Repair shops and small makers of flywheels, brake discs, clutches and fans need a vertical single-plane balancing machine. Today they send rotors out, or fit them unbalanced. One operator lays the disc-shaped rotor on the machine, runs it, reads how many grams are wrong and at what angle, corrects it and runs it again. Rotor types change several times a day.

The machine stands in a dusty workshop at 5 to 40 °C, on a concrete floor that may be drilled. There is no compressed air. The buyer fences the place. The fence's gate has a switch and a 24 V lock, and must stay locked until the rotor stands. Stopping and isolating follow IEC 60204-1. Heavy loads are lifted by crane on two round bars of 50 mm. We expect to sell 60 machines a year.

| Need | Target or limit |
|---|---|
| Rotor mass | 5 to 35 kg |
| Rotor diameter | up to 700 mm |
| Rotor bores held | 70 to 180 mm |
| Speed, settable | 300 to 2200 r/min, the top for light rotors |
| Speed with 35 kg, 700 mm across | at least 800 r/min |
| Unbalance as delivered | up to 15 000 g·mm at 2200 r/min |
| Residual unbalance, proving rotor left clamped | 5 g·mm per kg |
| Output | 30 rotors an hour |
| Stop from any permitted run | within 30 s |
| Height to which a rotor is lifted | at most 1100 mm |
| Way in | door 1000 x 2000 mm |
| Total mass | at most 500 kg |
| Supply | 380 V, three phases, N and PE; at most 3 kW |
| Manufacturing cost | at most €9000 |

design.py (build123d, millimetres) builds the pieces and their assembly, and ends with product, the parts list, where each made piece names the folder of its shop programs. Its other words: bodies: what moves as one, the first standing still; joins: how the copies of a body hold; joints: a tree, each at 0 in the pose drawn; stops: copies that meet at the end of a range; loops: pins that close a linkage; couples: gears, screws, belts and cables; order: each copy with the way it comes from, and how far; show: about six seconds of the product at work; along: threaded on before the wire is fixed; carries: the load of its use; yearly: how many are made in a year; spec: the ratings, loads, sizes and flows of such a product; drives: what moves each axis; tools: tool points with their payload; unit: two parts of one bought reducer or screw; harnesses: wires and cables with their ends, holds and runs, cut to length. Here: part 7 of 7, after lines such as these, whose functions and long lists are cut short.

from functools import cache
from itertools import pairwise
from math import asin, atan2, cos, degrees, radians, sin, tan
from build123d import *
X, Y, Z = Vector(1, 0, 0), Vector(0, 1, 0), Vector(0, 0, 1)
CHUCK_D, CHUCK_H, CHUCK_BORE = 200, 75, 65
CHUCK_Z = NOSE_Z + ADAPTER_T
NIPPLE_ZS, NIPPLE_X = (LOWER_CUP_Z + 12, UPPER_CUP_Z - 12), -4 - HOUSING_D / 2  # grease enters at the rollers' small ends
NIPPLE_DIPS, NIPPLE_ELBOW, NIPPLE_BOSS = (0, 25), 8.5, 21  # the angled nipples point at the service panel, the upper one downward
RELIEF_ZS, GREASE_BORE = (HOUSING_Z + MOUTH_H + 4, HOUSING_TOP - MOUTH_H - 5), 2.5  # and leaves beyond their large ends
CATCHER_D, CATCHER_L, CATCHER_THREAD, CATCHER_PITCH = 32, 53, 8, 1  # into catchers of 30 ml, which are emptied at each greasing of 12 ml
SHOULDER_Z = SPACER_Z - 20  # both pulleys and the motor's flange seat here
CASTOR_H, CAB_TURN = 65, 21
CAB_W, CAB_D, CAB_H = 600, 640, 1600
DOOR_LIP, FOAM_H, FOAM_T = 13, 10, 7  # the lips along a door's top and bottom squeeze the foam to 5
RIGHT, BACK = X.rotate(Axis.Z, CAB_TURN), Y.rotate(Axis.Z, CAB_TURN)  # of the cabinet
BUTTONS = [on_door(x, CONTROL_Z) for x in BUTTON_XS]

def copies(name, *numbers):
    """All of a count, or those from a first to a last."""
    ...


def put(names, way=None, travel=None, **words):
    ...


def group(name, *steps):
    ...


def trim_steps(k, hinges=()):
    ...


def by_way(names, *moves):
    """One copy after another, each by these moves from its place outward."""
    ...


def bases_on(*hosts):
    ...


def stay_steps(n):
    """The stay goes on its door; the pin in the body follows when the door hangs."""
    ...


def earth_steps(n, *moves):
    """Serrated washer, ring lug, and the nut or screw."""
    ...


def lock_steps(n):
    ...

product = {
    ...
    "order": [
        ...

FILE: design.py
        put("@upper front", -BACK, 320), *by_way(copies("Hinge screw", 5, 8), 15 * BACK, -29 * RIGHT, CAB_D * BACK),
        *by_way([*copies("Door cam", 2), *copies("Cam screw", 2)], 60 * BACK, 20 * RIGHT, CAB_D * BACK),
        *by_way(["Stay screw-4"], -20 * Z, CAB_D * BACK), *by_way(["Stay nut-4"], 10 * Z, 40 * BACK, -30 * Z, CAB_D * BACK),
        put(copies("Duct lid", 3), -BACK, 20), *by_way(["Isolator cover-1"], 70 * BACK, 200 * Z, CAB_D * BACK),

        *[step for n, inward in ((1, RIGHT), (2, -RIGHT)) for step in (put([f"Slide channel-{n}", f"Slide runner-{n}"], inward, 30), put(copies("Channel screw", 3 * n - 2, 3 * n), inward, 25))],
        group("drawer unit", put("Drawer front-1"), put("Drawer tray-1", BACK, 40), *trim_steps(1), put("Drawer pull-1", -BACK, 30), *lock_steps(3),
              *by_way(["Drawer cam-1"], 2 * BACK, -16 * Z, 30 * BACK, 80 * Z), put("Cam screw-3", BACK, 20), *by_way(["Grommet-8"], -10 * BACK, 80 * Z), put([*bases_on("Drawer tray-1"), "Chuck key-1"], Z, 80)),
        put("@drawer unit", -BACK, 450), *by_way(copies("Tray screw", 3), 15 * RIGHT, 50 * Z, 2 * CAB_D * BACK), *by_way(copies("Tray screw", 4, 6), -15 * RIGHT, 50 * Z, 2 * CAB_D * BACK),
        *by_way(["Mouse-1", "Keyboard-1"], 80 * Z, -CAB_W * RIGHT),

        group("lower front", put("Lower door-1"), put("Earth stud-1", BACK, 40), *by_way(["Stay bracket-1"], -DOOR_LIP * Z, 40 * BACK),
              *trim_steps(0, (1, 2)), *earth_steps(1, 40 * BACK), *stay_steps(1),
              put(["Latch housing-1", "Latch cylinder-1", "Latch shaft-1", "Latch handle-1"], -BACK, 30), put("Latch clamp-1", BACK, 40), put(copies("Latch screw", 2), BACK, 30),
              put("Door magnet-1", BACK, 40)),
        put("@lower front", -BACK, 320), *by_way(copies("Hinge screw", 4), 15 * BACK, -29 * RIGHT, 50 * Z, CAB_D * BACK),
        *by_way(["Latch cam-1", "Cam screw-4"], 60 * BACK, 200 * RIGHT, -355 * Z, CAB_D * BACK),
        *by_way(["Stay screw-2"], -705 * Z, CAB_D * BACK), *by_way(["Stay nut-2"], 10 * Z, 40 * BACK, -720 * Z, CAB_D * BACK),
        group("back", put("Rear panel-1"), put("Earth stud-6", -BACK, 30), put(bases_on("Rear panel-1"), -BACK, 30), *earth_steps(6, -30 * BACK),
              put(["Fan frame-1", "Fan rotor-1"], -BACK, 20), put("Fan filter-1", BACK, 20), put(copies("Fan screw", 4), BACK, 25), put("Fan guard-1", -BACK, 20), put(copies("Fan guard screw", 4), -BACK, 20)),
        put("@back", BACK, 60), put(copies("Rear screw", 10), BACK, 15),

        put(copies("Motor terminal nut", 4), Y, 40), put("Motor lid-1", Y, 20), put(copies("Motor lid screw", 4), Y, 15),
        put("Top cover-1", Z, 40), put(copies("Cover screw", 12), Z, 15),
        put("Dial-1", Z, 25), put(copies("Dial screw", 4), Z, 20),
        group("chuck", put(["Chuck body-1", "Chuck scroll-1", *copies("Chuck pinion", 3), *copies("Chuck jaw", 3)]), put("Chuck adapter-1", -Z, 20), put(copies("Chuck screw", 3), -Z, 35)),
        put("@chuck", Z, 30), put(copies("Adapter screw", 3), Z, 150),
        put("Service panel-1", -Y, 20), put(copies("Panel screw", 8), -Y, 15), put("Motor hatch-1", Y, 20), put(copies("Hatch screw", 8), Y, 15),

        put("Capped key-1", -BACK, 20), put("Key ring-1", in_place="threaded"), put("Capped key-2", along="Key ring-1"),
        put("Key ring-2", in_place="threaded"), *[put(key, along="Key ring-2") for key in copies("Door key", 2)],
        put(["Brake disc-1", "Pocket scale-1", "Caliper-1"], Z, 40),
    ],
    "show": [
        {"move": {"jaw 1": -14}, "seconds": 0.6},
        {"move": {"rotor": 100}, "seconds": 0.5},
        {"move": {"rotor": 0}, "seconds": 0.5},
        {"move": {"jaw 1": 0, "drawer": 140}, "seconds": 0.7},
        {"move": {"start button": 3}, "seconds": 0.2},
        {"move": {"start button": 0, "spindle": -90}, "seconds": 0.3},
        {"move": {"spindle": -1710}, "seconds": 2.6, "steady": True},
        {"move": {"stop button": 3, "spindle": -1800}, "seconds": 0.3},
        {"move": {"stop button": 0, "spindle": -2004}, "seconds": 0.8},
    ],
    "spec": {
        "grams": 390000,  # bed 280 kg and cabinet 110 kg; there is no oil
        "volts": 380,
        "watts": 2200,
        "size": [None, None, CASTOR_H + CAB_H],
        "mates": [["Chuck adapter-1", "back plate 200"], ["Motor slide-1", "IEC 90 B5 bell"], ["Spindle-1", "KM 10 thread"], ["Spindle-1", "keyed shaft 42", [0, 0, SHOULDER_Z], [0, 0, -1]],
                  ["Spindle pulley-1", "keyed hub 42"], ["Motor pulley-1", "keyed hub 24"], ["Upper door-1", "22 hole", list(BUTTONS[2].position), list(-BACK)], ["Pickup socket-1", "M12 female"]],
        "flows": [{"of": "grease", "bar": 0.3, "in": [NIPPLE_X - NIPPLE_ELBOW, 0, nipple], "out": [NIPPLE_X - CATCHER_L / 2, 0, relief]} for nipple, relief in zip(NIPPLE_ZS, RELIEF_ZS)],
        "loads": [{"on": "Chuck body-1", "newtons": 1400, "way": [0, 1, 0], "at": [0, 0, CHUCK_Z + CHUCK_H]},  # 20 000 g mm at 2500 r/min, with the bed anchored to the floor
                  {"joint": "spindle", "newton_metres": 17}],
    },
}
